**Kick-off: small hydraulic multi-tine grapple**

We are to develop a hydraulic multi-tine grapple for logs, stone and mixed waste. The buyer supplies builders of small loader cranes and mini excavators, who bolt the grapple under their own brackets and sell it with the machine. They want one unit that fits all their carriers.

**Work**
- Payload 600 kg.
- Gripping force 8 kN where the tips meet, at 200 bar.
- Opening between the tips at least 600 mm; it must also hold a single 50 mm pole.
- Closes within 1.2 s on 30 l/min.
- Drivers will jam one tine under a stone and keep closing. The full closing force on any one tine must not bend it for good.

**Fit**
- Four M16 bolts on a 140 mm square. They come from above and end 22 to 42 mm below the mounting face.
- Two carrier hoses, 3/8 inch, on G3/8 ports to ISO 1179-1. The carrier's valve holds and stops the jaws.
- Height from the mounting face to the lowest tip at most 700 mm at any jaw position. Width at most 320 mm.
- Mass at most 65 kg, since every kilogram comes off the crane's payload.

**Surroundings and service**
It works outdoors in mud and grit. Drivers will grease it daily. Worn joints must be renewable in the owner's yard without cutting or welding.

**Business**
Volume is 300 a year. Factory cost is to stay under 1,200 euros. We are a steel fabrication and machining shop. The tooling budget covers fixtures, but no dies or casting patterns, and we have no furnace that takes a whole welded jaw.

---

**What the jaws must stand**

The load weighs 600 × 9.81 = 5.9 kN. The jammed tine is worse: one tip then takes the whole closing force. That case sizes the plates, links and pins.

**Closing two jaws from one oil supply**

1. *One cylinder lies across the frame.* It pushes the narrow jaw, and two outside links pull the wide jaw along. A cylinder for each jaw would need a second gland, seal set and pair of ports, and something to keep the jaws in step. The cost aim speaks against that. A vertical cylinder above the pivots fails on height: 357 mm between its pins plus 461 mm of tine makes 818 mm, against 700.

2. *Bore 70, rod 32, stroke 150.5 mm.* Push is 3,848 mm² × 20 MPa = 77.0 kN. Where the tips meet, the cylinder has a 99 mm lever on the narrow jaw; the links have 89 mm there and 96 mm on the wide jaw. The tips hang 373 and 415 mm below their pivots. Grip is 77.0 × 99 / (373 + 89 × 415 / 96) = 10.1 kN before friction. A 63 mm bore gives 8.1 kN, of which friction leaves about 7.2, against 8. An 80 mm bore takes 1.5 s to close; 70 takes 0.58 l / 0.5 l/s = 1.16 s.

3. *The stroke ends close to dead centre.* The jaws swing 95° and 100°, from a 713 mm opening until the tips have passed each other and press a thin pole up against a belly plate. The cylinder's lever has then dropped to 40 mm. The rod passes over the narrow jaw's pivot tube, which is scalloped for it, with 3.4 mm to spare. Scallop and bore leave 2 mm of tube there.

**Tines that pass and survive a jam**

4. *Four tines against three.* The wide jaw's stand at a 77 mm pitch and the narrow jaw's at 99, so the outer tines pass 6.5 mm apart. Five against four at this pitch would be 318 mm over the tines and 364 over the pin ends, against 320.

5. *10 mm wear steel, 450 HB.* With the narrow jaw jammed, a tip takes 77.0 × 99 / 373 = 20.4 kN. On the middle tine that bends the 69 mm section just below the cross bar with 20.4 kN × 237 mm = 4.8 kNm, or about 610 MPa. The plate yields above 1,000. S355 with a margin of 1.2 would need 21 mm, but the outer tines of the two jaws are only 16.5 mm apart between centres. It would also add about 15 kg to an estimated 14 kg of tines and break the mass limit.

6. *The inner tines stop above the cross bar.* A 35 mm bar runs through each jaw, and braces 8 mm thick and 64 mm high above it keep the tines from turning on it.

**Links that miss the pivot**

7. *Cranked links.* With the jaws shut, the line between a link's pins passes 31 mm from the narrow jaw's pivot, whose tube end has a 24 mm radius. A straight link 40 mm deep would hit it. The cranked shank clears it by 7 mm.

8. *A fork at the lower link pin.* With only the wide jaw jammed, nearly shut, each link pulls 77.0 × 39.6 / 30.7 / 2 = 50 kN. A pin held by the outer tine alone would twist that plate with 50 kN × 20.5 mm = 1.0 kNm. A lug on the inner side puts the pin in double shear, and a bridge ties lug to tine. The link's own shank lies up to 24 mm off the line of pull and sees 125 MPa of tension and 450 of bending, about 580 in all, against a yield above 1,000.

**Pivots in mud**

9. *One pin size and one bush.* All pins are 35 mm 42CrMo4, hardened and ground, in 14 equal bronze bushes. The rod-eye pin decides: 38.5 kN × 59 mm = 2.27 kNm, or 540 MPa against a 750 MPa yield. A 30 mm pin would see 860. Grease keeps dirt out, through nine nipples: seven inside welded guards and two sunk in the link pins.

10. *Pins come out with hand tools.* Three long pins have a welded flag against a stop block at one end and a lock nut at the other. The nut seats on a shoulder, so it cannot pinch the jaw. Screwed keepers hold the link pins.

**Bolts that reach into the frame**

11. *Two 8 mm wear-steel cheeks, 110 mm apart inside, under a 20 mm S355 top plate.* The plate is tapped M16, since the cheeks leave no room for nuts. The bolts reach 1 mm into the cheeks' plane, so each cheek is narrowed to 110 mm at the top and stepped under the rear bolt.

12. *Hoses enter at the open front end, over the rod eye.* Both ports face that way and lean 40° apart, so that the rear hose passes beside the front port.

**Making 300 a year**

- Tines, cheeks, links, braces, lugs: laser-cut flat plate, with no dies. Wear plate is bought hard, since we have no furnace for a whole jaw, and is preheated for welding.
- Cross bars: sawn wear-steel bar.
- Bosses, eyes, tube: turned S355. Bush seats are finished after welding, because seams pull them out of line.
- Barrel: S355 tube. Ports are welded on, then the mouth is threaded and the bore honed, then the cap is welded on.
- Rod: S355 bar bought chromed, with only its ends machined. Gland and piston: turned C45.
- Bought: bushes, nipples, nuts, screws, seals, guide rings.

**Assembly and service**

1. Weld frame, jaws and links in fixtures; ream, paint, press in bushes.
2. Slide gland and piston onto the rod, tighten the piston nut to 250 Nm, close the cylinder and test it.
3. Pin the links into the wide jaw's forks.
4. Lay the cylinder between the cheeks and pin it together with the wide jaw.
5. Hang the narrow jaw, then pin rod eye and links to it.
6. Grease, connect hoses, cycle.

For new seals the gland unscrews with a pin spanner. The link pins' keepers are reached with the jaws open.

**Check against the brief**

- Payload 600 kg: met for holding. Half the load on the wide jaw, 2.9 kN × 241 mm = 0.7 kNm, stands against 4.2 kNm of closing moment where the tips meet, and about 1.8 kNm fully shut. How long the welds last under repeated gripping isn't shown; their fatigue has to be worked out before release.
- Grip 8 kN where the tips meet: met by the sum, and still to be tested. It is 10.1 kN before friction, and it falls as the jaws shut further. The joints' loads, each times its turn for one turn of the narrow jaw, add up to 320 kN: 71 at the rod eye, 77 at the base eye, 84 at the links and 88 at the jaws' pivots. At a friction coefficient of 0.1 they take 320 kN × 0.1 × 17.5 mm = 0.56 of 7.6 kNm, or 7%. With an estimated 5% for the seals, 10.1 × 0.93 × 0.95 = 8.9 kN is left.
- Opening 600 mm: met, 713.
- Pole of 50 mm: to be tested; the smallest circle is an estimated 37 mm.
- Closing in 1.2 s: met, 1.16.
- Jammed tine: plate sections met, at about 610 MPa where the tips meet and about 740 with the jaws further open, against a yield above 1,000; the welds, the softened plate beside them and the frame's twist under a jammed outer tine have no sum yet, and need one before release as well as a test.
- Height 700 mm: met, 633 when the longer tines hang straight down.
- Width 320 mm: met, 287 over the long pin.
- Mass 65 kg: met, 59, which leaves 6 for the check valve.
- Bolts and ports: met, with four M16 threads on a 140 mm square, the cheek's step 46 mm down where bolts end at 42 at most, and two G3/8 ports.
- Daily greasing: nipples provided; bush life in grit is to be tested.
- Joints renewable without cutting or welding: met for the pins and for the ten bushes in through seats. The four in blind seats, in the pivot tube and the rod eye, need an inside puller; that is to be tested.
- Volume of 300: met with fixtures only.
- Cost of 1,200 euros: not costed, so open until all parts and hours are priced. One cylinder, flat plates and a single bush size serve it.

What I do not accept:
- There is no check valve on the cylinder, so a burst closing hose drops the load. A pilot-operated one must sit on the barrel's rear port, with no hose between; its room between the cheeks and its price have to be worked out.

Trade-offs I accept:
- The stroke must never be lengthened: each extra millimetre takes about 2 mm from the rod's gap.
- On a rigid bracket with a jammed tip, the cheek's step reaches an estimated 580 MPa, against a yield above 1,000.
- The closed tips enclose an estimated 0.09 m², so loose stone and waste fill the grapple well before 600 kg.
- The rod's chrome must be dressed off beside the eye before welding.

I have yet to put the check valve into the model that follows, and I release no grapple for production until it is in.

design.py (build123d, millimetres) builds the pieces and their assembly, and ends with product, the parts list, where each made piece names the folder of its shop programs. Its other words: bodies: what moves as one, the first standing still; joins: how the copies of a body hold; joints: a tree, each at 0 in the pose drawn; stops: copies that meet at the end of a range; loops: pins that close a linkage; order: each copy with the way it comes from, and how far; show: about six seconds of the product at work; stands: false if it is held, hung or bolted down; mounted: what a wall, door or bench holds; part_of: the larger machine; digs: goes into the ground; carries: the load of its use; yearly: how many are made in a year; spec: the ratings, loads, sizes and flows of such a product; drives: what moves each axis; tools: tool points with their payload. Part 1 of 2:

FILE: design.py
"""Seven-tine hydraulic grab for 600 kg: one cylinder works the narrow jaw, and two links take the wide jaw along."""
import math

from build123d import *


# ---- Ratings
BAR, LITRES_A_MINUTE, PAYLOAD_KG, MASS_KG, GRIP_N, WIDTH, HEIGHT = 200, 30, 600, 59, 8000, 287, 590
GRIP_ARM = 375                              # the tips meet so far below P2

# ---- Linkage in side view, from the middle of the mounting face, jaws open
TOP = 603                                   # height of the mounting face over the lowest tips
P1, P2 = Vector(-206, -142), Vector(204, -186)      # pivots of the wide and the narrow jaw
WIDE_LEVER, WIDE_TILT = 96, -29             # P1 down to the link pins P4
NARROW_LEVER, NARROW_TILT = 105, 32         # P2 up to the rod pin P3
STROKE = 150.5                              # ends before rod, links or tines meet anything

# ---- Frame. An outline is a list of corners (x, y, radius).
TOP_SIDE, TOP_T = 180, 20
BOLT_PITCH, BOLT_SINK = 140, 24             # bracket pattern 140 x 140
BOLT_THREAD = 16                            # tapped for M16 bolts from above, which end 22 to 42 under the mounting face
CHEEK_T, CHEEK_IN, CHEEK_NECK = 8, 55, 55
BOLT_ROOM, NECK_R = Vector(-101, -46), 20   # a rounded step in the cheek, for the end of the rear mounting bolt
CHEEK_OUT = CHEEK_IN + CHEEK_T
THIN_T = 6                                  # tie plate, flags and stop blocks
WELD_PLAY = 0.3                             # of a cut hole round what is welded into it
BELLY_X, BELLY_Y, BELLY_L, BELLY_W, BELLY_T = -17, -238, 118, 114, 12       # the shut tines clamp a bar of 40 against it
BELLY_RECESS_L, BELLY_RECESS_W, BELLY_RECESS_R = 12, 98, 4                  # for the inner tines of the shut jaw
NOSE, NOSE_ANGLE, NOSE_L = Vector(-229, -118), 240, 49
TIE_W, TIE_L = 118, 46                      # tie plate
NOSE_END = NOSE + Vector(NOSE_L, 0).rotate(Axis.Z, NOSE_ANGLE)
CHEEK = [(CHEEK_NECK, -TOP_T, 0), (-CHEEK_NECK, -TOP_T, 0), (-CHEEK_NECK, BOLT_ROOM.Y, NECK_R), (BOLT_ROOM.X, BOLT_ROOM.Y, 0),
         (NOSE.X, NOSE.Y, 0), (NOSE_END.X, NOSE_END.Y, 0), (BELLY_X, BELLY_Y, 0), (BELLY_X + BELLY_L, BELLY_Y, 0),
         (235, -212, 31), (235, -159, 31), (70, -130, 20)]
LABEL_W, LABEL_L, LABEL_T = 80, 30, 1       # rating plate
RIVET_D, RIVET_L, RIVET_PITCH, RIVET_PLAY = 3, 6, 70, 0.4
RIVET_TIGHT = 0.08

# ---- Jaws, each from its own pivot, with its lever along y
TINE_T, WIDE_PITCH, NARROW_PITCH = 10, 77, 99
WIDE_OUT, NARROW_OUT = 1.5 * WIDE_PITCH + TINE_T / 2, NARROW_PITCH + TINE_T / 2
WIDE_BLADE = [(43, -351, 220), (-86, -478, 8), (-74, -486, 6), (132, -395, 280)]
WIDE_TINE = [(-29, 30, 29), (-35, -105, 20), (22, -184, 190), *WIDE_BLADE, (81, -116, 320), (42, -52, 70), (25, 30, 29)]
INNER_TINE = [(52, -106, 0), (19, -160, 20), *WIDE_BLADE, (85, -139, 150), (69, -106, 0)]
NARROW_BLADE = [(60, -250, 215), (-75, -390, 6), (-64, -399, 6), (94, -322, 285)]
NARROW_TINE = [(-29, 134, 29), (-35, -9, 20), (25, -96, 195), *NARROW_BLADE, (104, -81, 250), (49, 25, 60), (23, 134, 28)]
MIDDLE_TINE = [(53, -15, 0), (20, -72, 20), *NARROW_BLADE, (104, -81, 250), (70, -15, 0)]
BAR_D, BAR_PROUD = 35, 5
WIDE_BAR, NARROW_BAR = Vector(55, -188), Vector(55, -97)
LOAD_CENTRE = (-125, -233)                  # middle of a full load, seen from the narrow jaw when the tips meet
BRACE_L, BRACE_T, BRACE_CLIP = 64, 8, 6
LUG_T, LUG_R = 8, 30                        # with its outer tine, a lug makes a fork for the link
LUG_BACK = WIDE_BAR.X - BRACE_T / 2
BRIDGE_FROM, BRIDGE_ANGLE, BRIDGE_L = Vector(LUG_BACK, -79), 155, 50        # a bridge over the fork keeps it from twisting
BRIDGE_TO = BRIDGE_FROM + Vector(BRIDGE_L, 0).rotate(Axis.Z, BRIDGE_ANGLE)
LUG = [(-LUG_R, -73, 25), (-LUG_R, -109, 28), (42, -199, 0), (LUG_BACK, WIDE_BAR.Y, 0),
       (BRIDGE_FROM.X, BRIDGE_FROM.Y, 0), (BRIDGE_TO.X, BRIDGE_TO.Y, 0)]

# ---- Pivots
PIN_HOLE, PIN_PLAY, PIN_PROUD, PIN_CHAMFER, LEAD_IN = 35, 0.08, 6, 2, 0.5
PIN_D = PIN_HOLE - PIN_PLAY
PIN_HEAD = THIN_T + PIN_PROUD
MAIN_SHOULDER, JAW_SHOULDER, PIN_CONE = 31, 33, 2.5     # a cone behind the shoulder leads each long pin in
MAIN_THREAD, PIN_PITCH = 24, 1.5
PIN_FLOAT = 0.5                             # a pin's shoulder stands so far beyond its welded jaw
MAIN_SHANK = PIN_HEAD + 2 * WIDE_OUT + PIN_FLOAT
JAW_THREAD, JAW_THREAD_L = 30, 13
JAW_SHANK = PIN_HEAD + 2 * NARROW_OUT + PIN_FLOAT
FLAG_W, FLAG_R, BLOCK_W, BLOCK_GAP = 50, 18, 12, 0.6
BUSH_D, BUSH_L, BUSH_HOLE, BUSH_TIGHT = 39, 30, 6, 0.07     # ISO 3547 wrapped bush in an H7 seat
END_FLOAT = 0.5                             # at each greased thrust face
EYE_D, ROD_EYE_L, BASE_EYE_L = 52, 126, 84
ROD_BUSH_AT = 40                            # the rod eye's bushes lie deep, so that eye and pin share the bending
BOSS_D = 59
BOSS_SPIGOT = 50
BOSS_IN, BOSS_OUT = BASE_EYE_L / 2 + END_FLOAT, WIDE_OUT - TINE_T - END_FLOAT
CHANNEL_D, CHANNEL_DEPTH, CHANNEL_FROM, CHANNEL_L = 16, 1.5, 76, 20     # grease way in a frame boss
TUBE_D, TUBE_END_D, TUBE_BORE = 56, 48, 36
TUBE_OUT = NARROW_OUT - TINE_T - END_FLOAT
TUBE_SEAT, ROD_EYE_SEAT = TUBE_OUT - BUSH_L - 1, ROD_BUSH_AT - BUSH_L / 2 - 1       # where their blind seats end
DRILL_POINT = 0.3                           # a drill's cone, in diameters
SCALLOP_R, SCALLOP_FLOOR = 65, 20           # clears the rod when the jaws are shut
NIPPLE_THREAD, NIPPLE_PITCH, NIPPLE_L = 8, 1, 5         # DIN 71412 A
GUARD_D, GUARD_BORE, GUARD_H, GUARD_EDGE, GUARD_SKIRT = 28, 18, 11, 3, 4
WASHER_BORE, WASHER_D, WASHER_T = 25, 44, 4             # ISO 7089
NUT_AF, NUT_H, NUT_TOP = 36, 21.5, 28.7                 # ISO 10511
SLOT_NUT_D, SLOT_NUT_H = 44, 10.9           # GUK self-locking nut

# ---- Links, from P4 with the shank along x
LINK_T, LINK_W = 10, 40
LINK_DROP, LINK_CRANK = 4, 28               # the shank's middle lies so far below P4 and above P3
LINK_R, LINK_PLAY = 33, 0.5                 # the plate round a boss, and the play that lets it stand askew
UPPER_NIPPLE = 35                           # angle to the shank
UPPER_BOSS_MID, LOWER_BOSS_MID = ROD_EYE_L / 2 + END_FLOAT + BUSH_L / 2, BOSS_OUT - BUSH_L / 2
LUG_IN = BOSS_OUT - BUSH_L - END_FLOAT - LUG_T
BRIDGE_W = WIDE_OUT - TINE_T - LUG_IN - LUG_T / 2
LINK_PIN_PROUD = 7
KEEPER_W, KEEPER_L, KEEPER_T, KEEPER_PLAY = 32, 42, 3, 0.2      # an axle holder after DIN 15058
SLOT_FLOOR, SLOT_LAND = 12.5, 2.5           # its slot in the link pin
KEEPER_THREAD, KEEPER_HOLE, KEEPER_SCREWS = 8, 9, [(36, 11), (36, -11)]     # from P4; their heads stay clear of the cheek
SCREW_L, SCREW_HEAD_D, SCREW_KEY = 12, 13, 6        # ISO 4762
LINK_PIN_IN = LUG_IN - KEEPER_T - KEEPER_PLAY - SLOT_LAND
GREASE_HOLE, GREASE_WAY_L = 4, 32           # in the link pin

# ---- Cylinder 70/32, along its axis from P1
BARREL_D, BARREL_TO = 85, 310
BORE, BARREL_FROM = 70, 36
BARREL_L = BARREL_TO - BARREL_FROM
SEAM_ROOT_D, SEAM_W = 73, 3.5               # bevel on barrel and cap for their V seam
ROD_D = 32
SEAT_PLAY = 0.06
ROD_PLAY = 0.05
RELIEF_W = 3                                # behind the fine threads
FLANGE_T, FLANGE_CHAMFER, SPANNER_PCD, SPANNER_HOLE, SPANNER_DEPTH = 12, 1.5, 73, 6, 7
GLAND_THREAD, GLAND_PITCH, GLAND_THREAD_L = 75, 1.5, 18
GLAND_LAND, GLAND_L, GLAND_NOSE_D, GLAND_BORE = 39, 50, 50, 32.5
MOUTH_L, MOUTH_RELIEF_D, MOUTH_RELIEF_W, MOUTH_CONE_D, MOUTH_CONE_L = 23, 75.4, 4, 73, 4
WIPER_D = 45
WIPER_L, WIPER_TIGHT = 7, 0.08
# A groove is (diameter of its floor, width, where each one starts).
ROD_SEAL_GROOVE = (40, 6.3, (-5, -16))      # ISO 5597
ROD_GUIDE_GROOVE = (35, 9.7, (-32,))
GLAND_RING_GROOVE = (65.2, 5.4, (-35,))
PISTON_SEAL_GROOVE = (59, 4.2, (-19,))      # section of ISO 7425-1
PISTON_GUIDE_GROOVE = (67, 5.6, (-9, -31))
SPIGOT_RING_GROOVE = (19.8, 2.7, (-8,))
GLAND_RING, SPIGOT_RING, BACKUP_T = (65, 3), (19, 2), 1.4
PISTON_D, PISTON_L = 69.5, 34
SPIGOT_D, SPIGOT_L, ROD_THREAD, ROD_PITCH, ROD_TAIL = 23, 27, 22, 1.5, 60
PISTON_NUT_AF, PISTON_NUT_H, PISTON_NUT_TOP = 32, 18, 22            # DIN 980 V
PISTON_AT = BARREL_TO - GLAND_L - STROKE
CAP_FROM, CAP_TO, CAP_BEVEL = 19, PISTON_AT - ROD_TAIL, 10
PORT_THREAD, PORT_PITCH, PORT_CORE = 16.662, 1.337, 15.25           # G3/8, ISO 228
PORT_D, PORT_FACE, PORT_AXIS, PORT_TOP, PORT_EDGE = 34, 11, 61.5, 74.5, 10      # a round boss with a flat toward the rod eye
PORT_THREAD_L, PORT_DEPTH, OIL_HOLE, OIL_HOLE_AT = 12.5, 21.5, 8, -6
FRONT_PORT, REAR_PORT = (270, -25), (70, 15)        # place and lean: the rear port's hose passes beside the front port


def polar(length, degrees):
    return Vector(length, 0).rotate(Axis.Z, degrees)


def heading(v):
    return math.degrees(math.atan2(v.Y, v.X))


def apex(a, from_a, b, from_b):
    """The point at these distances from a and b, on the left of the way from a to b."""
    base = (b - a).length
    return a + polar(from_a, heading(b - a) + math.degrees(math.acos((from_a ** 2 + base ** 2 - from_b ** 2) / (2 * from_a * base))))


P3, P4 = P2 + polar(NARROW_LEVER, NARROW_TILT + 90), P1 + polar(WIDE_LEVER, WIDE_TILT - 90)
CYLINDER_L, LINK_CENTRES = (P3 - P1).length, (P3 - P4).length
LINK_EYE = Vector(math.sqrt(LINK_CENTRES ** 2 - (LINK_DROP + LINK_CRANK) ** 2), -LINK_DROP - LINK_CRANK)
LINK_UPPER, LINK_LOWER = LINK_W / 2 - LINK_DROP, -LINK_W / 2 - LINK_DROP
# A link runs straight from the middle of one bush to the middle of the other, and so spreads toward P4.
LINK_SPLAY = math.degrees(math.atan2(LOWER_BOSS_MID - UPPER_BOSS_MID, LINK_EYE.X))
LINK_TIP = Vector(LINK_EYE.X / math.cos(math.radians(LINK_SPLAY)), LINK_EYE.Y)
LINK = [(-LINK_R, LINK_R, 32), (-LINK_R, -LINK_R, 32), (9, -LINK_R, 30), (26, LINK_LOWER, 30), (LINK_TIP.X - 49, LINK_LOWER, 55),
        (LINK_TIP.X - 22, LINK_TIP.Y - 31, 20), (LINK_TIP.X - 6, LINK_TIP.Y - 31, 0), (LINK_TIP.X, LINK_TIP.Y + 20, 0),
        (LINK_TIP.X + 12, LINK_UPPER - 10, 0), (LINK_TIP.X - 2, LINK_UPPER, 0),
        (46, LINK_UPPER, 60), (8, LINK_R, 32)]
P3_SHUT = apex(P1, CYLINDER_L + STROKE, P2, NARROW_LEVER)
P4_SHUT = apex(P3_SHUT, LINK_CENTRES, P1, WIDE_LEVER)
NARROW_SWING = heading(P3 - P2) - heading(P3_SHUT - P2)
WIDE_SWING = heading(P4_SHUT - P1) - heading(P4 - P1)
LINK_SWING = WIDE_SWING + heading(P3 - P4) - heading(P3_SHUT - P4_SHUT)
BARREL_HIGHEST = heading(P2 - P1) + math.degrees(math.asin(NARROW_LEVER / (P2 - P1).length))
BARREL_SWING = [heading(P3 - P1) - slope for slope in (BARREL_HIGHEST, heading(P3_SHUT - P1))]


# ---- Sketches
def outline(corners):
    """A plate's outline, with its corners rounded."""
    with BuildSketch(mode=Mode.PRIVATE) as plate:
        Polygon(*[corner[:2] for corner in corners], align=None)
        for x, y, radius in corners:
            if radius:
                fillet(plate.vertices().sort_by_distance((x, y, 0))[0], radius)
    return plate.sketch


def half_section(points):
    """What is revolved about z, from points (diameter, z)."""
    with BuildSketch(Plane.XZ, mode=Mode.PRIVATE) as half:
        Polygon(*[(d / 2, z) for d, z in points], align=None)
    return half.sketch


def ring(d0, d1, start, width):
    return half_section([(d0, start), (d1, start), (d1, start + width), (d0, start + width)])


def bush_seat(start, end):
    """A seat right through a boss, from its end back to its start, with a lead-in at both mouths."""
    return [(BUSH_D + 2 * LEAD_IN, end), (BUSH_D, end - LEAD_IN), (BUSH_D, start + LEAD_IN), (BUSH_D + 2 * LEAD_IN, start)]


def blind_seat(end, floor):
    """A seat in the end of a tube, from its lead-in down to the tube's own bore."""
    return [(BUSH_D + 2 * LEAD_IN, end), (BUSH_D, end - LEAD_IN), (BUSH_D, floor), (TUBE_BORE, floor - DRILL_POINT * (BUSH_D - TUBE_BORE))]


def both_ends(end):
    return half_section(end + [(d, -z) for d, z in reversed(end)])


def relief_d(thread, pitch):
    return thread - 1.5 * pitch


# ---- Frame
def make_top_plate():
    with BuildPart() as plate:
        with BuildSketch():
            Rectangle(TOP_SIDE, TOP_SIDE)
        extrude(amount=TOP_T)
        with Locations((0, 0, TOP_T)), GridLocations(BOLT_PITCH, BOLT_PITCH, 2, 2):
            CounterSinkHole(BOLT_THREAD / 2, BOLT_SINK / 2, counter_sink_angle=90)
    return plate.part


def make_cheek():
    with BuildPart() as cheek:
        extrude(outline(CHEEK), CHEEK_T)
        for centre, d in ((P1, BOSS_SPIGOT), (P2, TUBE_END_D)):
            with Locations(centre):
                Hole((d + WELD_PLAY) / 2)
    return cheek.part


def make_belly_plate():
    """It stands back from the cheeks' outer faces, which leaves a corner for each seam."""
    with BuildPart() as belly:
        with BuildSketch():
            Rectangle(BELLY_L, BELLY_W)
            with Locations((-BELLY_L / 2, 0)):
                RectangleRounded(2 * BELLY_RECESS_L, BELLY_RECESS_W, BELLY_RECESS_R, mode=Mode.SUBTRACT)
        extrude(amount=BELLY_T)
    return belly.part


def make_tie_plate():
    with BuildPart() as tie:
        with BuildSketch():
            Rectangle(TIE_L, TIE_W)
        extrude(amount=THIN_T)
        with GridLocations(0, RIVET_PITCH, 1, 2):
            Hole(RIVET_D / 2)
    return tie.part


def make_rating_plate():
    with BuildPart() as label:
        with BuildSketch():
            RectangleRounded(LABEL_L, LABEL_W, RIVET_D)
        extrude(amount=LABEL_T)
        with GridLocations(0, RIVET_PITCH, 1, 2):
            Hole((RIVET_D + RIVET_PLAY) / 2)
    return label.part


def make_frame_boss():
    """Its spigot goes through the cheek and guides the base eye; z is from the middle of the grab.
    A channel behind the outer bush leads the grease from the nipple to the gap between the two bushes."""
    with BuildPart() as boss:
        revolve(half_section([(BOSS_SPIGOT - 2 * LEAD_IN, BOSS_IN), (BOSS_SPIGOT, BOSS_IN + LEAD_IN), (BOSS_SPIGOT, CHEEK_OUT), (BOSS_D, CHEEK_OUT),
                              (BOSS_D, BOSS_OUT - LEAD_IN), (BOSS_D - 2 * LEAD_IN, BOSS_OUT), *bush_seat(BOSS_IN, BOSS_OUT)]))
        with BuildSketch(Plane.YZ), Locations((0, BOSS_OUT - BUSH_L / 2)):
            Circle(NIPPLE_THREAD / 2)
        extrude(amount=BOSS_D, mode=Mode.SUBTRACT)
        with BuildSketch(Plane.XY.offset(CHANNEL_FROM)), Locations(((BUSH_D - CHANNEL_D) / 2 + CHANNEL_DEPTH, 0)):
            Circle(CHANNEL_D / 2)
        extrude(amount=CHANNEL_L, mode=Mode.SUBTRACT)
    return boss.part


def make_frame_tube():
    """Its shoulders space the cheeks."""
    with BuildPart() as tube:
        revolve(both_ends([(TUBE_D, CHEEK_IN), (TUBE_END_D, CHEEK_IN), (TUBE_END_D, TUBE_OUT - LEAD_IN), (TUBE_END_D - 2 * LEAD_IN, TUBE_OUT),
                           *blind_seat(TUBE_OUT, TUBE_SEAT)]))
        with BuildSketch(Plane.YZ), Locations((SCALLOP_FLOOR + SCALLOP_R, 0)):
            Circle(SCALLOP_R)
        extrude(amount=TUBE_D, both=True, mode=Mode.SUBTRACT)
        with BuildSketch(Plane.YZ):
            Circle(NIPPLE_THREAD / 2)
        extrude(amount=TUBE_D, mode=Mode.SUBTRACT)
    return tube.part


def make_nipple_guard():
    """z = 0 is the crown of the boss that it is welded on."""
    with BuildPart() as guard:
        revolve(ring(GUARD_BORE, GUARD_D, -GUARD_SKIRT, GUARD_SKIRT + GUARD_H))
        fillet(guard.edges().group_by(Axis.Z)[-1].sort_by(SortBy.RADIUS)[-1], GUARD_EDGE)
        with BuildSketch(Plane.YZ), Locations((0, -BOSS_D / 2)):
            Circle(BOSS_D / 2)
        extrude(amount=GUARD_D, both=True, mode=Mode.SUBTRACT)
    return guard.part


# ---- Jaws
def tine(corners, bar, pins=(), entry=None):
    """The pin holes have their lead-in on the face 'entry'."""
    with BuildPart() as plate:
        extrude(outline(corners), TINE_T)
        with Locations(bar):
            Hole((BAR_D + WELD_PLAY) / 2)
        for y in pins:
            with Locations(Pos(0, y) * entry):
                CounterSinkHole(PIN_HOLE / 2, PIN_HOLE / 2 + LEAD_IN, counter_sink_angle=90)
    return plate.part


def make_wide_outer_tine():
    return tine(WIDE_TINE, WIDE_BAR, (0, -WIDE_LEVER), Rot(X=180))


def make_wide_inner_tine():
    return tine(INNER_TINE, WIDE_BAR)


def make_narrow_outer_tine():
    return tine(NARROW_TINE, NARROW_BAR, (0, NARROW_LEVER), Pos(Z=TINE_T))


def make_narrow_middle_tine():
    return tine(MIDDLE_TINE, NARROW_BAR)


def cross_bar(jaw_out):
    with BuildPart() as bar:
        with BuildSketch():
            Circle(BAR_D / 2)
        extrude(amount=jaw_out + BAR_PROUD, both=True)
    return bar.part


def make_wide_cross_bar():
    return cross_bar(WIDE_OUT)


def make_narrow_cross_bar():
    return cross_bar(NARROW_OUT)


def brace(pitch):
    """Its corners are clipped, to clear the seams round the cross bar."""
    with BuildPart() as plate:
        with BuildSketch() as plan:
            Rectangle(pitch - TINE_T, BRACE_L)
            chamfer(plan.vertices().group_by(Axis.Y)[0], BRACE_CLIP)
        extrude(amount=BRACE_T)
    return plate.part


def make_wide_brace():
    return brace(WIDE_PITCH)


def make_narrow_brace():
    return brace(NARROW_PITCH)


def make_link_lug():
    """It is welded to the wide jaw's brace and cross bar, and carries the inner end of the link pin."""
    with BuildPart() as lug:
        extrude(outline(LUG), LUG_T)
        with Locations(WIDE_BAR):
            Hole(BAR_D / 2)
        with Locations((0, -WIDE_LEVER)):
            Hole(PIN_HOLE / 2)
            with Locations(*KEEPER_SCREWS):
                Hole(KEEPER_THREAD / 2)
    return lug.part


def strip(length, width, thickness):
    with BuildPart() as flat:
        with BuildSketch():
            Rectangle(length, width)
        extrude(amount=thickness)
    return flat.part


def make_fork_bridge():
    return strip(BRIDGE_L, BRIDGE_W, LUG_T)


def make_stop_block():
    return strip(FLAG_W, BLOCK_W, THIN_T)


# ---- Pins
def make_pin_flag():
    with BuildPart() as flag:
        with BuildSketch() as plan:
            Rectangle(FLAG_W, FLAG_W)
            fillet(plan.vertices().group_by(Axis.Y)[-1], FLAG_R)
        extrude(amount=THIN_T)
        Hole((PIN_HOLE + WELD_PLAY) / 2)
    return flag.part


def pin(shank, shoulder, thread, thread_l, relieved):
    """z = 0 is the shoulder that the nut seats on, so that it can't pinch the jaw."""
    with BuildPart() as bolt:
        root = relief_d(thread, PIN_PITCH)
        revolve(half_section([(0, -shank), (PIN_D - 2 * PIN_CHAMFER, -shank), (PIN_D, PIN_CHAMFER - shank), (PIN_D, -PIN_CONE),
                              (shoulder, 0), (thread, 0), (thread, thread_l - 1), (root, thread_l), (0, thread_l)]))
        if relieved:
            revolve(ring(root, thread, 0, RELIEF_W), mode=Mode.SUBTRACT)
    return bolt.part


def make_main_pin():
    """Its thread runs out under the washer."""
    return pin(MAIN_SHANK, MAIN_SHOULDER, MAIN_THREAD, WIDTH - MAIN_SHANK, relieved=False)


def make_jaw_pin():
    return pin(JAW_SHANK, JAW_SHOULDER, JAW_THREAD, JAW_THREAD_L, relieved=True)


def make_link_pin():
    """It passes tine, link and lug at P4; z is from the middle of the grab. Its nipple lies sunk in the inner end."""
    with BuildPart() as bolt:
        end, seat, core = WIDE_OUT + LINK_PIN_PROUD, LINK_PIN_IN + GUARD_H, NIPPLE_THREAD - NIPPLE_PITCH
        tapped, drilled = seat + NIPPLE_L + 2 * NIPPLE_PITCH, LINK_PIN_IN + GREASE_WAY_L
        revolve(half_section([(0, LINK_PIN_IN), (PIN_D - 4 * LEAD_IN, LINK_PIN_IN), (PIN_D, LINK_PIN_IN + 2 * LEAD_IN),
                              (PIN_D, end - LEAD_IN), (PIN_D - 2 * LEAD_IN, end), (0, end)]))
        revolve(half_section([(0, LINK_PIN_IN), (GUARD_BORE, LINK_PIN_IN), (GUARD_BORE, seat), (NIPPLE_THREAD, seat), (NIPPLE_THREAD, tapped),
                              (core, tapped), (core, drilled), (0, drilled)]), mode=Mode.SUBTRACT)
        with BuildSketch(Plane.XZ), Locations((0, LOWER_BOSS_MID)):
            Circle(GREASE_HOLE / 2)
        extrude(amount=-PIN_D, mode=Mode.SUBTRACT)
        with Locations((SLOT_FLOOR, 0, LUG_IN)):
            Box(PIN_D, PIN_D, KEEPER_T + KEEPER_PLAY, align=(Align.MIN, Align.CENTER, Align.MAX), mode=Mode.SUBTRACT)
    return bolt.part


def make_pin_keeper():
    """Its edge lies in the link pin's slot, so that the pin neither turns nor walks. The origin is on P4."""
    with BuildPart() as keeper:
        with BuildSketch(), Locations((SLOT_FLOOR + KEEPER_PLAY + KEEPER_W / 2, 0)):
            RectangleRounded(KEEPER_W, KEEPER_L, KEEPER_T)
        extrude(amount=KEEPER_T)
        with Locations(*KEEPER_SCREWS):
            Hole(KEEPER_HOLE / 2)
    return keeper.part


# ---- Links and eyes
def make_link_plate():
    """It closes round the lower boss; the upper one is welded into its open jaw."""
    with BuildPart() as link:
        extrude(outline(LINK), LINK_T)
        with Locations((0, 0), LINK_TIP):
            Hole((EYE_D + LINK_PLAY) / 2)
    return link.part


def eye(length, floor=0, nipple=True):
    """A tube with one seat right through, or with two that end so far from its middle."""
    with BuildPart() as tube:
        end = length / 2
        seat = blind_seat(end, floor) if floor else bush_seat(-end, end)[:2]
        revolve(both_ends([(EYE_D, end - LEAD_IN), (EYE_D - 2 * LEAD_IN, end), *seat]))
        if nipple:
            with BuildSketch(Plane.YZ):
                Circle(NIPPLE_THREAD / 2)
            extrude(amount=EYE_D, mode=Mode.SUBTRACT)
    return tube.part


def make_link_boss():
    return eye(BUSH_L)


def make_lower_link_boss():
    """It is greased through its pin."""
    return eye(BUSH_L, nipple=False)


def make_base_eye():
    return eye(BASE_EYE_L)


def make_rod_eye():
    """It keeps the tube's full wall under the rod."""
    return eye(ROD_EYE_L, ROD_EYE_SEAT)


# ---- Cylinder
def make_barrel():
    """z = 0 is the mouth."""
    with BuildPart() as barrel:
        revolve(half_section([(BORE, -BARREL_L), (SEAM_ROOT_D, -BARREL_L), (BARREL_D, SEAM_W - BARREL_L), (BARREL_D, 0),
                              (GLAND_THREAD + 2 * LEAD_IN, 0), (GLAND_THREAD, -LEAD_IN), (GLAND_THREAD, -MOUTH_L),
                              (MOUTH_CONE_D, -MOUTH_L), (BORE, -MOUTH_L - MOUTH_CONE_L)]))
        revolve(ring(BORE, MOUTH_RELIEF_D, -MOUTH_L, MOUTH_RELIEF_W), mode=Mode.SUBTRACT)
        for at, lean in (FRONT_PORT, REAR_PORT):
            with BuildSketch(Plane((0, 0, at + OIL_HOLE_AT - BARREL_TO), z_dir=polar(1, 90 + lean))):
                Circle(OIL_HOLE / 2)
            extrude(amount=BARREL_D, mode=Mode.SUBTRACT)
    return barrel.part


def make_base_cap():
    """z is from P1; the base eye lies in its saddle."""
    with BuildPart() as cap:
        spigot = BORE - SEAT_PLAY
        revolve(half_section([(0, CAP_FROM), (BARREL_D - 2 * CAP_BEVEL, CAP_FROM), (BARREL_D, CAP_FROM + CAP_BEVEL),
                              (BARREL_D, BARREL_FROM - SEAM_W), (SEAM_ROOT_D, BARREL_FROM), (spigot, BARREL_FROM),
                              (spigot, CAP_TO - LEAD_IN), (spigot - 2 * LEAD_IN, CAP_TO), (0, CAP_TO)]))
        with BuildSketch(Plane.YZ):
            Circle(EYE_D / 2)
        extrude(amount=BARREL_D, both=True, mode=Mode.SUBTRACT)
    return cap.part


def make_port():
    """A G3/8 port to ISO 1179-1, whose seal face stands clear of the seam at its foot. z is from the barrel's axis, which lies along x."""
    with BuildPart() as port:
        with BuildSketch():
            Circle(PORT_D / 2)
        extrude(amount=PORT_TOP)
        fillet(port.edges().sort_by(Axis.Z)[-1], PORT_EDGE)
        split(bisect_by=Plane.YZ.offset(PORT_FACE), keep=Keep.BOTTOM)
        with BuildSketch(Plane.YZ):
            Circle(BARREL_D / 2)
        extrude(amount=PORT_D, both=True, mode=Mode.SUBTRACT)
        with Locations(Pos(PORT_FACE, 0, PORT_AXIS) * Rot(Y=90)):
            CounterBoreHole(PORT_CORE / 2, PORT_THREAD / 2, PORT_THREAD_L, PORT_DEPTH)
        with BuildSketch(), Locations((OIL_HOLE_AT, 0)):
            Circle(OIL_HOLE / 2)
        extrude(amount=PORT_AXIS, mode=Mode.SUBTRACT)
    return port.part


def make_piston_rod():
    """z = 0 is the shoulder for the piston; the rod eye lies in its saddle."""
    with BuildPart() as rod:
        spigot, root, eye_at = SPIGOT_D - SEAT_PLAY, relief_d(ROD_THREAD, ROD_PITCH), CYLINDER_L - PISTON_AT
        revolve(half_section([(0, -ROD_TAIL), (root, -ROD_TAIL), (ROD_THREAD, 1 - ROD_TAIL), (ROD_THREAD, -SPIGOT_L), (spigot, 2 - SPIGOT_L),
                              (spigot, 0), (ROD_D - 2 * LEAD_IN, 0), (ROD_D, 2), (ROD_D, eye_at), (0, eye_at)]))
        revolve(ring(root, ROD_THREAD, -SPIGOT_L - RELIEF_W, RELIEF_W), mode=Mode.SUBTRACT)
        floor, width, (start,) = SPIGOT_RING_GROOVE
        revolve(ring(floor, SPIGOT_D, start, width), mode=Mode.SUBTRACT)
        with BuildSketch(Plane.YZ), Locations((0, eye_at)):
            Circle(EYE_D / 2)
        extrude(amount=ROD_D, both=True, mode=Mode.SUBTRACT)
    return rod.part


def make_piston():
    """It slides onto the rod's spigot, and the nut clamps it to the shoulder. z = 0 is the face toward the gland."""
    with BuildPart() as piston:
        edge = PISTON_D - 2 * LEAD_IN
        revolve(half_section([(SPIGOT_D, -PISTON_L), (edge, -PISTON_L), (PISTON_D, LEAD_IN - PISTON_L), (PISTON_D, -LEAD_IN), (edge, 0),
                              (SPIGOT_D + 2 * LEAD_IN, 0), (SPIGOT_D, -3 * LEAD_IN)]))
        for floor, width, starts in (PISTON_SEAL_GROOVE, PISTON_GUIDE_GROOVE):
            for start in starts:
                revolve(ring(floor, BORE, start, width), mode=Mode.SUBTRACT)
    return piston.part


def make_gland():
    """z = 0 seats on the barrel; the nose stops the piston and keeps the front port open."""
    with BuildPart() as gland:
        land, root = BORE - SEAT_PLAY, relief_d(GLAND_THREAD, GLAND_PITCH)
        revolve(half_section([(GLAND_BORE, -GLAND_L), (GLAND_NOSE_D, -GLAND_L), (GLAND_NOSE_D, -GLAND_LAND), (land - 2 * LEAD_IN, -GLAND_LAND),
                              (land, 1 - GLAND_LAND), (land, -GLAND_THREAD_L), (root, -GLAND_THREAD_L), (GLAND_THREAD, 1 - GLAND_THREAD_L),
                              (GLAND_THREAD, 0), (BARREL_D, 0), (BARREL_D, FLANGE_T - FLANGE_CHAMFER), (BARREL_D - 2 * FLANGE_CHAMFER, FLANGE_T),
                              (WIPER_D + 2 * LEAD_IN, FLANGE_T), (WIPER_D, FLANGE_T - LEAD_IN), (WIPER_D, FLANGE_T - WIPER_L),
                              (GLAND_BORE, FLANGE_T - WIPER_L)]))
        revolve(ring(root, GLAND_THREAD, -RELIEF_W, RELIEF_W), mode=Mode.SUBTRACT)
        for (floor, width, starts), face in ((ROD_SEAL_GROOVE, ROD_D), (ROD_GUIDE_GROOVE, ROD_D), (GLAND_RING_GROOVE, BORE)):
            for start in starts:
                revolve(ring(floor, face, start, width), mode=Mode.SUBTRACT)
        with Locations((0, 0, FLANGE_T)), PolarLocations(SPANNER_PCD / 2, 4):
            Hole(SPANNER_HOLE / 2, SPANNER_DEPTH)
    return gland.part


# ---- Bought parts
def plain_ring(bore, d, width):
    with BuildPart() as washer:
        revolve(ring(bore, d, 0, width))
    return washer.part


def make_bush():
    with BuildPart() as bush:
        revolve(ring(PIN_HOLE, BUSH_D + BUSH_TIGHT, -BUSH_L / 2, BUSH_L))
        chamfer(bush.edges().filter_by(GeomType.CIRCLE), LEAD_IN)
        with BuildSketch(Plane.YZ):
            Circle(BUSH_HOLE / 2)
        extrude(amount=BUSH_D, mode=Mode.SUBTRACT)
    return bush.part


def make_washer():
    return plain_ring(WASHER_BORE, WASHER_D, WASHER_T)


def make_grease_nipple():
    with BuildPart() as nipple:
        with BuildSketch():
            RegularPolygon(9 / 2, 6, major_radius=False)
        extrude(amount=3)
        revolve(half_section([(0, -NIPPLE_L), (NIPPLE_THREAD, -NIPPLE_L), (NIPPLE_THREAD, 3), (4.8, 5), (4.8, 6), (6.5, 7), (6.5, 8), (4, 10), (0, 10)]))
        Hole(1)
    return nipple.part


def lock_nut(bore, flats, height, top):
    with BuildPart() as nut:
        with BuildSketch():
            RegularPolygon(flats / 2, 6, major_radius=False)
        extrude(amount=height)
        revolve(half_section([(0, 0), (flats - 1, 0), (flats + 7, 2.3), (flats + 7, height - 2.3), (flats - 1, height), (0, height)]), mode=Mode.INTERSECT)
        revolve(half_section([(0, height), (flats - 2, height), (flats - 2, top - 2.5), (flats - 7, top), (0, top)]))
        Hole(bore / 2)
    return nut.part


def make_main_nut():
    return lock_nut(MAIN_THREAD, NUT_AF, NUT_H, NUT_TOP)


def make_piston_nut():
    return lock_nut(ROD_THREAD, PISTON_NUT_AF, PISTON_NUT_H, PISTON_NUT_TOP)


def make_slotted_nut():
    with BuildPart() as nut:
        revolve(half_section([(JAW_THREAD, 0), (SLOT_NUT_D - 2, 0), (SLOT_NUT_D, 1), (SLOT_NUT_D, 7.5), (SLOT_NUT_D - 6, 7.5),
                              (SLOT_NUT_D - 7, SLOT_NUT_H), (JAW_THREAD, SLOT_NUT_H)]))
        with BuildSketch(), PolarLocations(SLOT_NUT_D / 2, 4):
            Rectangle(5, 5)
        extrude(amount=SLOT_NUT_H, mode=Mode.SUBTRACT)
    return nut.part


def make_keeper_screw():
    with BuildPart() as screw:
        revolve(half_section([(0, -SCREW_L), (KEEPER_THREAD, -SCREW_L), (KEEPER_THREAD, 0), (SCREW_HEAD_D, 0), (SCREW_HEAD_D, KEEPER_THREAD), (0, KEEPER_THREAD)]))
        rims = screw.edges().filter_by(GeomType.CIRCLE).sort_by(Axis.Z)
        chamfer([rims[0], rims[-1]], 0.6)
        with BuildSketch(Plane.XY.offset(KEEPER_THREAD)):
            RegularPolygon(SCREW_KEY / 2, 6, major_radius=False)
        extrude(amount=-4.4, mode=Mode.SUBTRACT)
    return screw.part


def make_drive_rivet():
    with BuildPart() as rivet:
        shank = RIVET_D + RIVET_TIGHT
        revolve(half_section([(0, -RIVET_L), (shank, -RIVET_L), (shank, 0), (5.2, 0), (4.4, 1.1), (2.4, 1.8), (0, 1.9)]))
    return rivet.part


def o_ring(bore, cord):
    with BuildPart() as seal:
        Torus((bore + cord) / 2, cord / 2)
    return seal.part


def make_gland_o_ring():
    return o_ring(*GLAND_RING)


def make_piston_o_ring():
    return o_ring(*SPIGOT_RING)


def make_backup_ring():
    return plain_ring(GLAND_RING_GROOVE[0], BORE, BACKUP_T)


def make_rod_seal():
    """A U-cup whose lips face the oil and press on rod and groove."""
    with BuildPart() as seal:
        d = ROD_SEAL_GROOVE[0]
        revolve(half_section([(ROD_D - 0.6, 0.5), (ROD_D + 2.6, 0.5), (ROD_D + 4, 3.3), (d - 2.6, 0.5), (d + 0.6, 0.5), (d, 4),
                              (d, ROD_SEAL_GROOVE[1]), (ROD_D, ROD_SEAL_GROOVE[1]), (ROD_D, 4)]))
    return seal.part


def make_wiper():
    with BuildPart() as wiper:
        case = WIPER_D + WIPER_TIGHT
        revolve(half_section([(ROD_D + 2, 0), (case, 0), (case, WIPER_L), (ROD_D + 6, WIPER_L), (ROD_D + 2, WIPER_L + 3),
                              (ROD_D - 0.6, WIPER_L + 3), (ROD_D + 2, WIPER_L - 2)]))
    return wiper.part


def make_piston_seal():
    with BuildPart() as seal:
        d, width = PISTON_SEAL_GROOVE[0], PISTON_SEAL_GROOVE[1] - 0.3
        revolve(half_section([(d - 0.8, 1.4), (d + 2, 0.3), (BORE - 1, 0.3), (BORE + 0.6, 1.4), (BORE + 0.6, 2.8), (BORE - 1, width), (d + 2, width), (d - 0.8, 2.8)]))
    return seal.part


def guide_ring(bore, d, groove_w):
    """Slit, to be sprung into its groove."""
    with BuildPart() as guide:
        revolve(ring(bore, d, 0.1, groove_w - 0.2))
        Box(d, 2, 2 * groove_w, align=(Align.MIN, Align.CENTER, Align.CENTER), mode=Mode.SUBTRACT)
    return guide.part


def make_rod_guide_ring():
    return guide_ring(ROD_D + ROD_PLAY, ROD_GUIDE_GROOVE[0], ROD_GUIDE_GROOVE[1])


def make_piston_guide_ring():
    return guide_ring(PISTON_GUIDE_GROOVE[0], BORE - SEAT_PLAY, PISTON_GUIDE_GROOVE[1])


# ---- Places. In SIDE and the frames that hang on it, z runs along the pins toward their heads.
SIDES = (1, -1)
FLIP = Rot(180, 0, 0)
SIDE = Pos(0, 0, TOP) * Rot(90, 0, 0)
AT_P1, AT_P2 = SIDE * Pos(P1), SIDE * Pos(P2)
WIDE = AT_P1 * Rot(Z=WIDE_TILT)
WIDE_PLATES = WIDE * Rot(Y=180)             # the wide jaw's plates are turned over, to face the narrow jaw
BRIDGE = WIDE_PLATES * Pos(BRIDGE_FROM) * Rot(Z=BRIDGE_ANGLE) * Pos(BRIDGE_L / 2, 0) * Rot(X=90)
NARROW = AT_P2 * Rot(Z=NARROW_TILT)
AT_P4 = WIDE * Pos(0, -WIDE_LEVER) * Rot(Z=180)     # x toward the keeper
LINKS = SIDE * Pos(P4) * Rot(Z=heading(P3 - P4) - heading(LINK_EYE))
BASE_EYE = AT_P1 * Rot(Z=heading(P3 - P1) + 90)
ROD_EYE = BASE_EYE * Pos(0, -CYLINDER_L)
CYLINDER = AT_P1 * Rot(Z=heading(P3 - P1)) * Rot(Y=90)
GLAND, PISTON = CYLINDER * Pos(Z=BARREL_TO), CYLINDER * Pos(Z=PISTON_AT)
TIE = SIDE * Pos(NOSE) * Rot(Z=NOSE_ANGLE) * Pos(TIE_L / 2, 0) * Rot(X=90)
PORTS = [CYLINDER * Pos(Z=at) * Rot(Z=lean) * Rot(-90, 0, -90) for at, lean in (FRONT_PORT, REAR_PORT)]     # x toward the rod eye


def both_sides(place, out=0):
    """Two places, so far out from the middle on the near and the far side, each with its z outward."""
    return [place * Pos(Z=out), place * FLIP * Pos(Z=out)]


def point(place, x=0, y=0, z=0):
    return list((place * Pos(x, y, z)).position)


def way(place, x=0, y=0, z=0):
    return list(((place * Pos(x, y, z)).position - place.position).normalized())

UPPER_BOSSES, LOWER_BOSSES = both_sides(LINKS * Pos(LINK_EYE) * Rot(Z=UPPER_NIPPLE), UPPER_BOSS_MID), both_sides(LINKS, LOWER_BOSS_MID)
KEEPERS = [place * FLIP for place in both_sides(AT_P4, LUG_IN)]
# The three long pins at P1, P2 and P3, each with its stop block toward -y, and the half width of its jaw.
PINS = [(WIDE, WIDE_OUT), (NARROW * Rot(Z=180), NARROW_OUT), (NARROW * Pos(0, NARROW_LEVER), NARROW_OUT)]
SHOULDERS = [place * FLIP * Pos(Z=out + PIN_FLOAT) for place, out in PINS]
# Each bearing: its boss, the place of its nipple (along x), its diameter there, and where its bushes lie from there.
BEARINGS = [
    *[(f"Frame boss-{k}", place, BOSS_D, (0, BOSS_IN - BOSS_OUT + BUSH_L)) for k, place in enumerate(both_sides(AT_P1 * Rot(Z=90), BOSS_OUT - BUSH_L / 2), 1)],
    ("Frame tube-1", AT_P2, TUBE_D, [side * (TUBE_OUT - BUSH_L / 2) for side in SIDES]),
    ("Base eye-1", BASE_EYE, EYE_D, [side * (BASE_EYE_L - BUSH_L) / 2 for side in SIDES]),
    ("Rod eye-1", ROD_EYE, EYE_D, [side * ROD_BUSH_AT for side in SIDES]),
    *[(f"Link boss-{k}", place, EYE_D, (0,)) for k, place in enumerate(UPPER_BOSSES, 1)],
]
GUARDS = [(boss, place * Pos(d / 2, 0) * Rot(Y=90)) for boss, place, d, _ in BEARINGS]
NIPPLES = GUARDS + [(f"Link pin-{k}", place * FLIP) for k, place in enumerate(both_sides(AT_P4, LINK_PIN_IN + GUARD_H), 1)]
# z is toward the press. A single bush takes its grease through its hole; two are fed between them, with their holes turned away.
BUSHES = [*[(boss, place * Pos(Z=z) * Rot(180 if z < 0 else 0, 0, 180 if len(seats) > 1 else 0)) for boss, place, _, seats in BEARINGS for z in seats],
          *[(f"Lower link boss-{k}", place) for k, place in enumerate(LOWER_BOSSES, 1)]]

if __name__ == "__main__":
    cheek, frame_boss, guard, nipple, bush = make_cheek(), make_frame_boss(), make_nipple_guard(), make_grease_nipple(), make_bush()
    wide_outer, wide_inner, narrow_outer = make_wide_outer_tine(), make_wide_inner_tine(), make_narrow_outer_tine()
    wide_brace, narrow_brace, stop_block, flag = make_wide_brace(), make_narrow_brace(), make_stop_block(), make_pin_flag()
    jaw_pin, link_pin, link_plate, link_boss = make_jaw_pin(), make_link_pin(), make_link_plate(), make_link_boss()
    on_bar = Pos(-BRACE_T / 2, (BAR_D + BRACE_L) / 2) * Rot(Y=90)
    assembly = Compound(children=[
        Pos(Z=TOP - TOP_T) * make_top_plate(),  # Top plate-1
        *[SIDE * Pos(Z=z) * cheek for z in (CHEEK_IN, -CHEEK_OUT)],  # Cheek
        Pos(BELLY_X + BELLY_L / 2, 0, TOP + BELLY_Y - BELLY_T) * make_belly_plate(),  # Belly plate-1
        TIE * make_tie_plate(),  # Tie plate-1
        TIE * Pos(Z=THIN_T) * make_rating_plate(),  # Rating plate-1
        *[TIE * Pos(0, side * RIVET_PITCH / 2, THIN_T + LABEL_T) * make_drive_rivet() for side in SIDES],  # Drive rivet
        *[place * frame_boss for place in both_sides(AT_P1 * Rot(Z=90))],  # Frame boss
        AT_P2 * make_frame_tube(),  # Frame tube-1
        *[WIDE_PLATES * Pos(Z=k * WIDE_PITCH - TINE_T / 2) * wide_outer for k in (-1.5, 1.5)],  # Wide outer tine
        *[WIDE_PLATES * Pos(Z=k * WIDE_PITCH - TINE_T / 2) * wide_inner for k in (-0.5, 0.5)],  # Wide inner tine
        WIDE_PLATES * Pos(WIDE_BAR) * make_wide_cross_bar(),  # Wide cross bar-1
        *[WIDE_PLATES * Pos(WIDE_BAR) * Pos(Z=k * WIDE_PITCH) * on_bar * wide_brace for k in (-1, 0, 1)],  # Wide brace
        *[WIDE_PLATES * Pos(Z=z) * make_link_lug() for z in (-LUG_IN - LUG_T, LUG_IN)],  # Link lug
        *[BRIDGE * Pos(0, side * (TINE_T + BRIDGE_W / 2 - WIDE_OUT)) * make_fork_bridge() for side in SIDES],  # Fork bridge
        *[NARROW * Pos(Z=side * NARROW_PITCH - TINE_T / 2) * narrow_outer for side in SIDES],  # Narrow outer tine
        NARROW * Pos(Z=-TINE_T / 2) * make_narrow_middle_tine(),  # Narrow middle tine-1
        NARROW * Pos(NARROW_BAR) * make_narrow_cross_bar(),  # Narrow cross bar-1
        *[NARROW * Pos(NARROW_BAR) * Pos(Z=side * NARROW_PITCH / 2) * on_bar * narrow_brace for side in SIDES],  # Narrow brace
        *[place * Pos(0, -(FLAG_W + BLOCK_W) / 2 - BLOCK_GAP, out) * stop_block for place, out in PINS],  # Stop block
        *[place * Pos(Z=out) * flag for place, out in PINS],  # Pin flag
        SHOULDERS[0] * make_main_pin(),  # Main pin-1
        SHOULDERS[0] * make_washer(),  # Washer-1
        SHOULDERS[0] * Pos(Z=WASHER_T) * make_main_nut(),  # Main nut-1
        *[place * jaw_pin for place in SHOULDERS[1:]],  # Jaw pin
        *[place * make_slotted_nut() for place in SHOULDERS[1:]],  # Slotted nut
        *[place * link_pin for place in both_sides(AT_P4)],  # Link pin
        *[place * make_pin_keeper() for place in KEEPERS],  # Pin keeper
        *[place * Pos(x, y, KEEPER_T) * make_keeper_screw() for place in KEEPERS for x, y in KEEPER_SCREWS],  # Keeper screw
        *[LINKS * Pos(Z=side * LOWER_BOSS_MID) * Rot(Y=side * LINK_SPLAY) * Pos(Z=-LINK_T / 2) * link_plate for side in SIDES],  # Link plate
        *[place * link_boss for place in UPPER_BOSSES],  # Link boss
        *[place * make_lower_link_boss() for place in LOWER_BOSSES],  # Lower link boss
        *[place * bush for _, place in BUSHES],  # Bush
        *[place * guard for _, place in GUARDS],  # Nipple guard
        *[place * nipple for _, place in NIPPLES],  # Grease nipple
        BASE_EYE * make_base_eye(),  # Base eye-1
        CYLINDER * make_base_cap(),  # Base cap-1
        GLAND * make_barrel(),  # Barrel-1
        PORTS[0] * make_port(),  # Front port-1
        PORTS[1] * make_port(),  # Rear port-1
        GLAND * make_gland(),  # Gland-1
        GLAND * Pos(Z=FLANGE_T - WIPER_L) * make_wiper(),  # Wiper-1
        *[GLAND * Pos(Z=z) * make_rod_seal() for z in ROD_SEAL_GROOVE[2]],  # Rod seal
        GLAND * Pos(Z=ROD_GUIDE_GROOVE[2][0]) * make_rod_guide_ring(),  # Rod guide ring-1
        GLAND * Pos(Z=GLAND_RING_GROOVE[2][0] + (GLAND_RING_GROOVE[1] - BACKUP_T) / 2) * make_gland_o_ring(),  # Gland O-ring-1
        GLAND * Pos(Z=GLAND_RING_GROOVE[2][0] + GLAND_RING_GROOVE[1] - BACKUP_T) * make_backup_ring(),  # Backup ring-1
        PISTON * make_piston_rod(),  # Piston rod-1
        ROD_EYE * make_rod_eye(),  # Rod eye-1
        PISTON * make_piston(),  # Piston-1
        PISTON * Pos(Z=-PISTON_L) * FLIP * make_piston_nut(),  # Piston nut-1
        PISTON * Pos(Z=PISTON_SEAL_GROOVE[2][0]) * make_piston_seal(),  # Piston seal-1
        *[PISTON * Pos(Z=z) * make_piston_guide_ring() for z in PISTON_GUIDE_GROOVE[2]],  # Piston guide ring
        PISTON * Pos(Z=SPIGOT_RING_GROOVE[2][0] + SPIGOT_RING_GROOVE[1] / 2) * make_piston_o_ring(),  # Piston O-ring-1
    ])

# ---- Product
S355, C45, ALUMINIUM = "structural steel S355", "steel C45", "aluminium 5052-H32"
ALLOY_BAR = "alloy steel 42CrMo4"           # sold quenched and tempered, 750 MPa yield
WEAR_PLATE = "wear steel 450 HB"
BODY_PLATE = WEAR_PLATE
WELDED_BAR = WEAR_PLATE
GREY, BLUE_GREY = "#73737c paint", "#8d96a8 paint"
NEAR, FAR, ABOVE, BELOW = [0, -1, 0], [0, 1, 0], [0, 0, 1], [0, 0, -1]
OUTWARD, INWARD = way(CYLINDER, z=1), way(CYLINDER, z=-1)
PISTON_AREA = math.pi * BORE ** 2 / 4
PUSH_N, ROD_SPEED = round(PISTON_AREA * BAR / 10, -2), round(LITRES_A_MINUTE * 1e6 / 60 / PISTON_AREA)


def made(names, material, finish, folder=None):
    return {name: {"folder": folder or name.lower().replace(" ", "_"), "material": material, "finish": finish} for name in names}


def thread(male, d, pitch, start, end):
    return [{"male": male, "d": d, "pitch": pitch, "from": [0, 0, start], "to": [0, 0, end]}]


def copies(name, *numbers):
    return [f"{name}-{k}" for k in numbers]


def fitted(name, places, bosses):
    """The copies of a guard, nipple or bush that these bosses carry, each with its place."""
    return [(f"{name}-{k}", place) for k, (boss, place) in enumerate(places, 1) if boss in bosses]


def bearing_parts(*bosses):
    return fitted("Nipple guard", GUARDS, bosses) + fitted("Bush", BUSHES, bosses) + fitted("Grease nipple", NIPPLES, bosses)


def with_bearings(*bosses):
    return [*bosses, *(name for name, _ in bearing_parts(*bosses))]


def put(name, side, travel=60):
    return {"put": [name], "from": side, "travel": travel}


def bearing_steps(*bosses):
    """The guards are a weldment's last seams; bushes and nipples follow its boring and painting."""
    return [put(name, way(place, z=1), 40) for name, place in bearing_parts(*bosses)]


def welds(name, others):
    return [[name, other, "weld"] for other in others]


PIECES = {
    **made(["Top plate", "Stop block", "Pin flag"], S355, GREY),
    **made(["Frame boss", "Frame tube", "Link boss", "Lower link boss", "Rod eye"], S355, GREY),
    **made(["Cheek", "Belly plate", "Tie plate", "Link lug", "Fork bridge"], BODY_PLATE, GREY),
    **made(["Wide outer tine", "Wide inner tine", "Narrow outer tine", "Narrow middle tine", "Wide brace", "Narrow brace", "Link plate"], WEAR_PLATE, GREY),
    **made(["Wide cross bar", "Narrow cross bar"], WELDED_BAR, GREY),
    **made(["Main pin", "Jaw pin", "Link pin"], ALLOY_BAR, GREY),       # only their ends are painted
    **made(["Barrel", "Base cap", "Base eye"], S355, BLUE_GREY),
    **made(["Front port", "Rear port"], S355, BLUE_GREY, "port"),
    **made(["Pin keeper"], S355, "zinc steel"),
    **made(["Nipple guard"], S355, "black paint"),
    **made(["Piston rod"], S355, "chrome"),
    **made(["Piston"], C45, "steel"),
    **made(["Gland"], C45, "zinc steel"),
    **made(["Rating plate"], ALUMINIUM, "aluminium"),
    "Bush": {"bought": "wrapped bronze bush ISO 3547 35x39x30 with grease hole", "material": "phosphor bronze", "finish": "bronze", "grams": 59},
    "Keeper screw": {"bought": "ISO4762 M8x12"},
    "Washer": {"bought": "ISO7089 M24"},
    "Main nut": {"bought": "ISO10511 M24x1.5"},
    "Piston nut": {"bought": "all-metal prevailing torque nut DIN 980 V M22x1.5, class 10", "material": "steel", "finish": "zinc steel", "grams": 72,
                   "threads": thread(False, ROD_THREAD, ROD_PITCH, 0, PISTON_NUT_TOP)},
    "Slotted nut": {"bought": "self-locking slotted nut GUK M30x1.5", "material": "steel", "finish": "blackened steel", "grams": 50,
                    "threads": thread(False, JAW_THREAD, PIN_PITCH, 0, SLOT_NUT_H)},
    "Grease nipple": {"bought": "grease nipple DIN 71412 A M8x1", "material": "steel", "finish": "zinc steel", "grams": 5,
                      "threads": thread(True, NIPPLE_THREAD, NIPPLE_PITCH, 0, -NIPPLE_L)},
    "Drive rivet": {"bought": "round head grooved pin ISO 8746 3x6", "material": "steel", "finish": "zinc steel", "grams": 0.5},
    "Wiper": {"bought": "metal-cased rod wiper 32x45x7/10", "material": "rubber NBR", "finish": "black rubber", "grams": 14},
    "Rod seal": {"bought": "polyurethane U-cup rod seal 32x40x5.8, 400 bar", "material": "TPU", "finish": "blue rubber", "grams": 3},
    "Piston seal": {"bought": "polyurethane piston seal 70x59x4.2 with NBR energiser, 400 bar", "material": "TPU", "finish": "blue rubber", "grams": 5},
    "Rod guide ring": {"bought": "slit guide ring 32x35x9.5", "material": "acetal (POM)", "finish": "brown plastic", "grams": 4, "flexible": True},
    "Piston guide ring": {"bought": "slit guide ring 70x67x5.4", "material": "acetal (POM)", "finish": "brown plastic", "grams": 4, "flexible": True},
    "Backup ring": {"bought": "back-up ring 65.2x70x1.4, 90 Shore", "material": "rubber NBR", "finish": "black rubber", "grams": 1},
    "Gland O-ring": {"bought": "ORING 65x3", "material": "rubber NBR"},
    "Piston O-ring": {"bought": "ORING 19x2", "material": "rubber NBR"},
}
PIECES["Barrel"]["threads"] = thread(False, GLAND_THREAD, GLAND_PITCH, 0, MOUTH_RELIEF_W - MOUTH_L)
PIECES["Gland"]["threads"] = thread(True, GLAND_THREAD, GLAND_PITCH, -RELIEF_W, -GLAND_THREAD_L)
PIECES["Piston rod"]["threads"] = thread(True, ROD_THREAD, ROD_PITCH, -SPIGOT_L - RELIEF_W, -ROD_TAIL)

WIDE_TINES = ["Wide outer tine-1", "Wide inner tine-1", "Wide inner tine-2", "Wide outer tine-2"]
NARROW_TINES = ["Narrow outer tine-1", "Narrow middle tine-1", "Narrow outer tine-2"]
ON_BARREL = ["Front port-1", "Rear port-1"]
LONG_PINS = ["Main pin-1", "Jaw pin-1", "Jaw pin-2"]

product = {
    "name": "Seven-tine hydraulic grab, 600 kg",
    "yearly": 300,
    "pieces": PIECES,
    "bodies": {
        "frame": ["Top plate-1"],
        "wide jaw": [*WIDE_TINES, "Wide cross bar-1", *copies("Wide brace", 1, 2, 3), "Stop block-1", "Pin flag-1", "Main pin-1", "Washer-1",
                     "Main nut-1", *copies("Link lug", 1, 2), *copies("Fork bridge", 1, 2), *with_bearings("Link pin-1", "Link pin-2"),
                     *copies("Pin keeper", 1, 2), *copies("Keeper screw", 1, 2, 3, 4)],
        "narrow jaw": [*NARROW_TINES, "Narrow cross bar-1", *copies("Narrow brace", 1, 2), *copies("Stop block", 2, 3), *copies("Pin flag", 2, 3),
                       *copies("Jaw pin", 1, 2), *copies("Slotted nut", 1, 2)],
        "barrel": [*with_bearings("Base eye-1"), "Base cap-1", "Barrel-1", *ON_BARREL, "Gland-1", "Wiper-1",
                   *copies("Rod seal", 1, 2), "Rod guide ring-1", "Gland O-ring-1", "Backup ring-1"],
        "rod": [*with_bearings("Rod eye-1"), "Piston rod-1", "Piston-1", "Piston nut-1", "Piston seal-1", *copies("Piston guide ring", 1, 2), "Piston O-ring-1"],
        "near link": ["Link plate-1", *with_bearings("Link boss-1", "Lower link boss-1")],
        "far link": ["Link plate-2", *with_bearings("Link boss-2", "Lower link boss-2")],
    },
    # MAG welds: a V seam between cap and barrel, fillets of 4 at the ports and 5 elsewhere; hard plate and the long pins' soft ends
    # are preheated and take low-hydrogen wire. The piston nut takes 250 Nm (70 kN, over the piston's pull) while the rod is held by its eye.
    "joins": [
        *[join for k in (1, 2) for join in welds(f"Cheek-{k}", ["Top plate-1", "Belly plate-1", "Tie plate-1", "Frame tube-1", f"Frame boss-{k}"])],
        *welds("Wide cross bar-1", WIDE_TINES), *welds("Narrow cross bar-1", NARROW_TINES),
        *[join for k in (1, 2, 3) for join in welds(f"Wide brace-{k}", [*WIDE_TINES[k - 1:k + 1], "Wide cross bar-1"])],
        *[join for k in (1, 2) for join in welds(f"Narrow brace-{k}", [*NARROW_TINES[k - 1:k + 1], "Narrow cross bar-1"])],
        *welds("Link lug-1", ["Wide brace-1", "Wide cross bar-1"]), *welds("Link lug-2", ["Wide brace-3", "Wide cross bar-1"]),
        *[join for k in (1, 2) for join in welds(f"Fork bridge-{k}", [f"Link lug-{k}", f"Wide outer tine-{k}"])],
        *welds("Wide outer tine-1", ["Stop block-1"]), *welds("Narrow outer tine-1", copies("Stop block", 2, 3)),
        *[[f"Pin flag-{k}", name, "weld"] for k, name in enumerate(LONG_PINS, 1)],
        *[join for k in (1, 2) for join in welds(f"Link plate-{k}", [f"Link boss-{k}", f"Lower link boss-{k}"])],
        *welds("Base cap-1", ["Base eye-1", "Barrel-1"]), *welds("Barrel-1", ON_BARREL), *welds("Piston rod-1", ["Rod eye-1"]),
        *[[f"Nipple guard-{k}", boss, "weld"] for k, (boss, _) in enumerate(GUARDS, 1)],
        *[[f"Bush-{k}", boss, "press"] for k, (boss, _) in enumerate(BUSHES, 1)],
        *[[f"Drive rivet-{k}", "Tie plate-1", "press"] for k in (1, 2)],
        ["Wiper-1", "Gland-1", "press"],
    ],
    "joints": [
        {"name": "cylinder swing", "type": "hinge", "on": "frame", "moves": "barrel", "at": point(AT_P1), "axis": FAR, "range": BARREL_SWING},
        {"name": "stroke", "type": "slide", "on": "barrel", "moves": "rod", "at": point(GLAND), "axis": OUTWARD, "range": [0, STROKE]},
        {"name": "wide jaw", "type": "hinge", "on": "frame", "moves": "wide jaw", "at": point(AT_P1), "axis": NEAR, "range": [0, WIDE_SWING]},
        {"name": "narrow jaw", "type": "hinge", "on": "frame", "moves": "narrow jaw", "at": point(AT_P2), "axis": FAR, "range": [0, NARROW_SWING]},
        *[{"name": link, "type": "hinge", "on": "wide jaw", "moves": link, "at": point(place), "axis": FAR, "range": [0, LINK_SWING]}
          for link, place in zip(("near link", "far link"), LOWER_BOSSES)],
    ],
    "loops": [{"between": [body, "narrow jaw"], "at": point(place), "axis": FAR}
              for body, place in zip(("rod", "near link", "far link"), (ROD_EYE, *UPPER_BOSSES))],
    "stops": [{"joint": "stroke", "at": 0, "between": ["Piston rod-1", "Base cap-1"]},
              {"joint": "stroke", "at": STROKE, "between": ["Piston-1", "Gland-1"]}],
    "drives": [{"joint": "stroke", "by": ["Barrel-1", "Piston-1"], "rated": PUSH_N, "peak": PUSH_N, "speed": ROD_SPEED}],
    "tools": [{"on": "Narrow middle tine-1", "at": point(NARROW, *LOAD_CENTRE), "payload_kg": PAYLOAD_KG}],      # both jaws share the load
    # Supply: oil at 200 bar and 30 l/min from the carrier's spring-centred valve, which also holds and stops the jaws. Nothing is electric.
    # The carrier's two 3/8 inch hoses come in at the frame's open front end, over the rod eye, and end at the cylinder's G3/8 ports:
    # the front one opens (rod side), and the rear one closes (piston side), its hose lying between the cheeks and under the top plate.
    "order": [
        {"put": ["Frame tube-1"]}, put("Cheek-1", NEAR), put("Cheek-2", FAR), put("Frame boss-1", NEAR), put("Frame boss-2", FAR),
        put("Top plate-1", ABOVE), put("Belly plate-1", BELOW), put("Tie plate-1", way(TIE, z=1)),
        *bearing_steps("Frame boss-1", "Frame boss-2", "Frame tube-1"),
        *[put(name, way(TIE, z=1), 20) for name in ("Rating plate-1", "Drive rivet-1", "Drive rivet-2")],
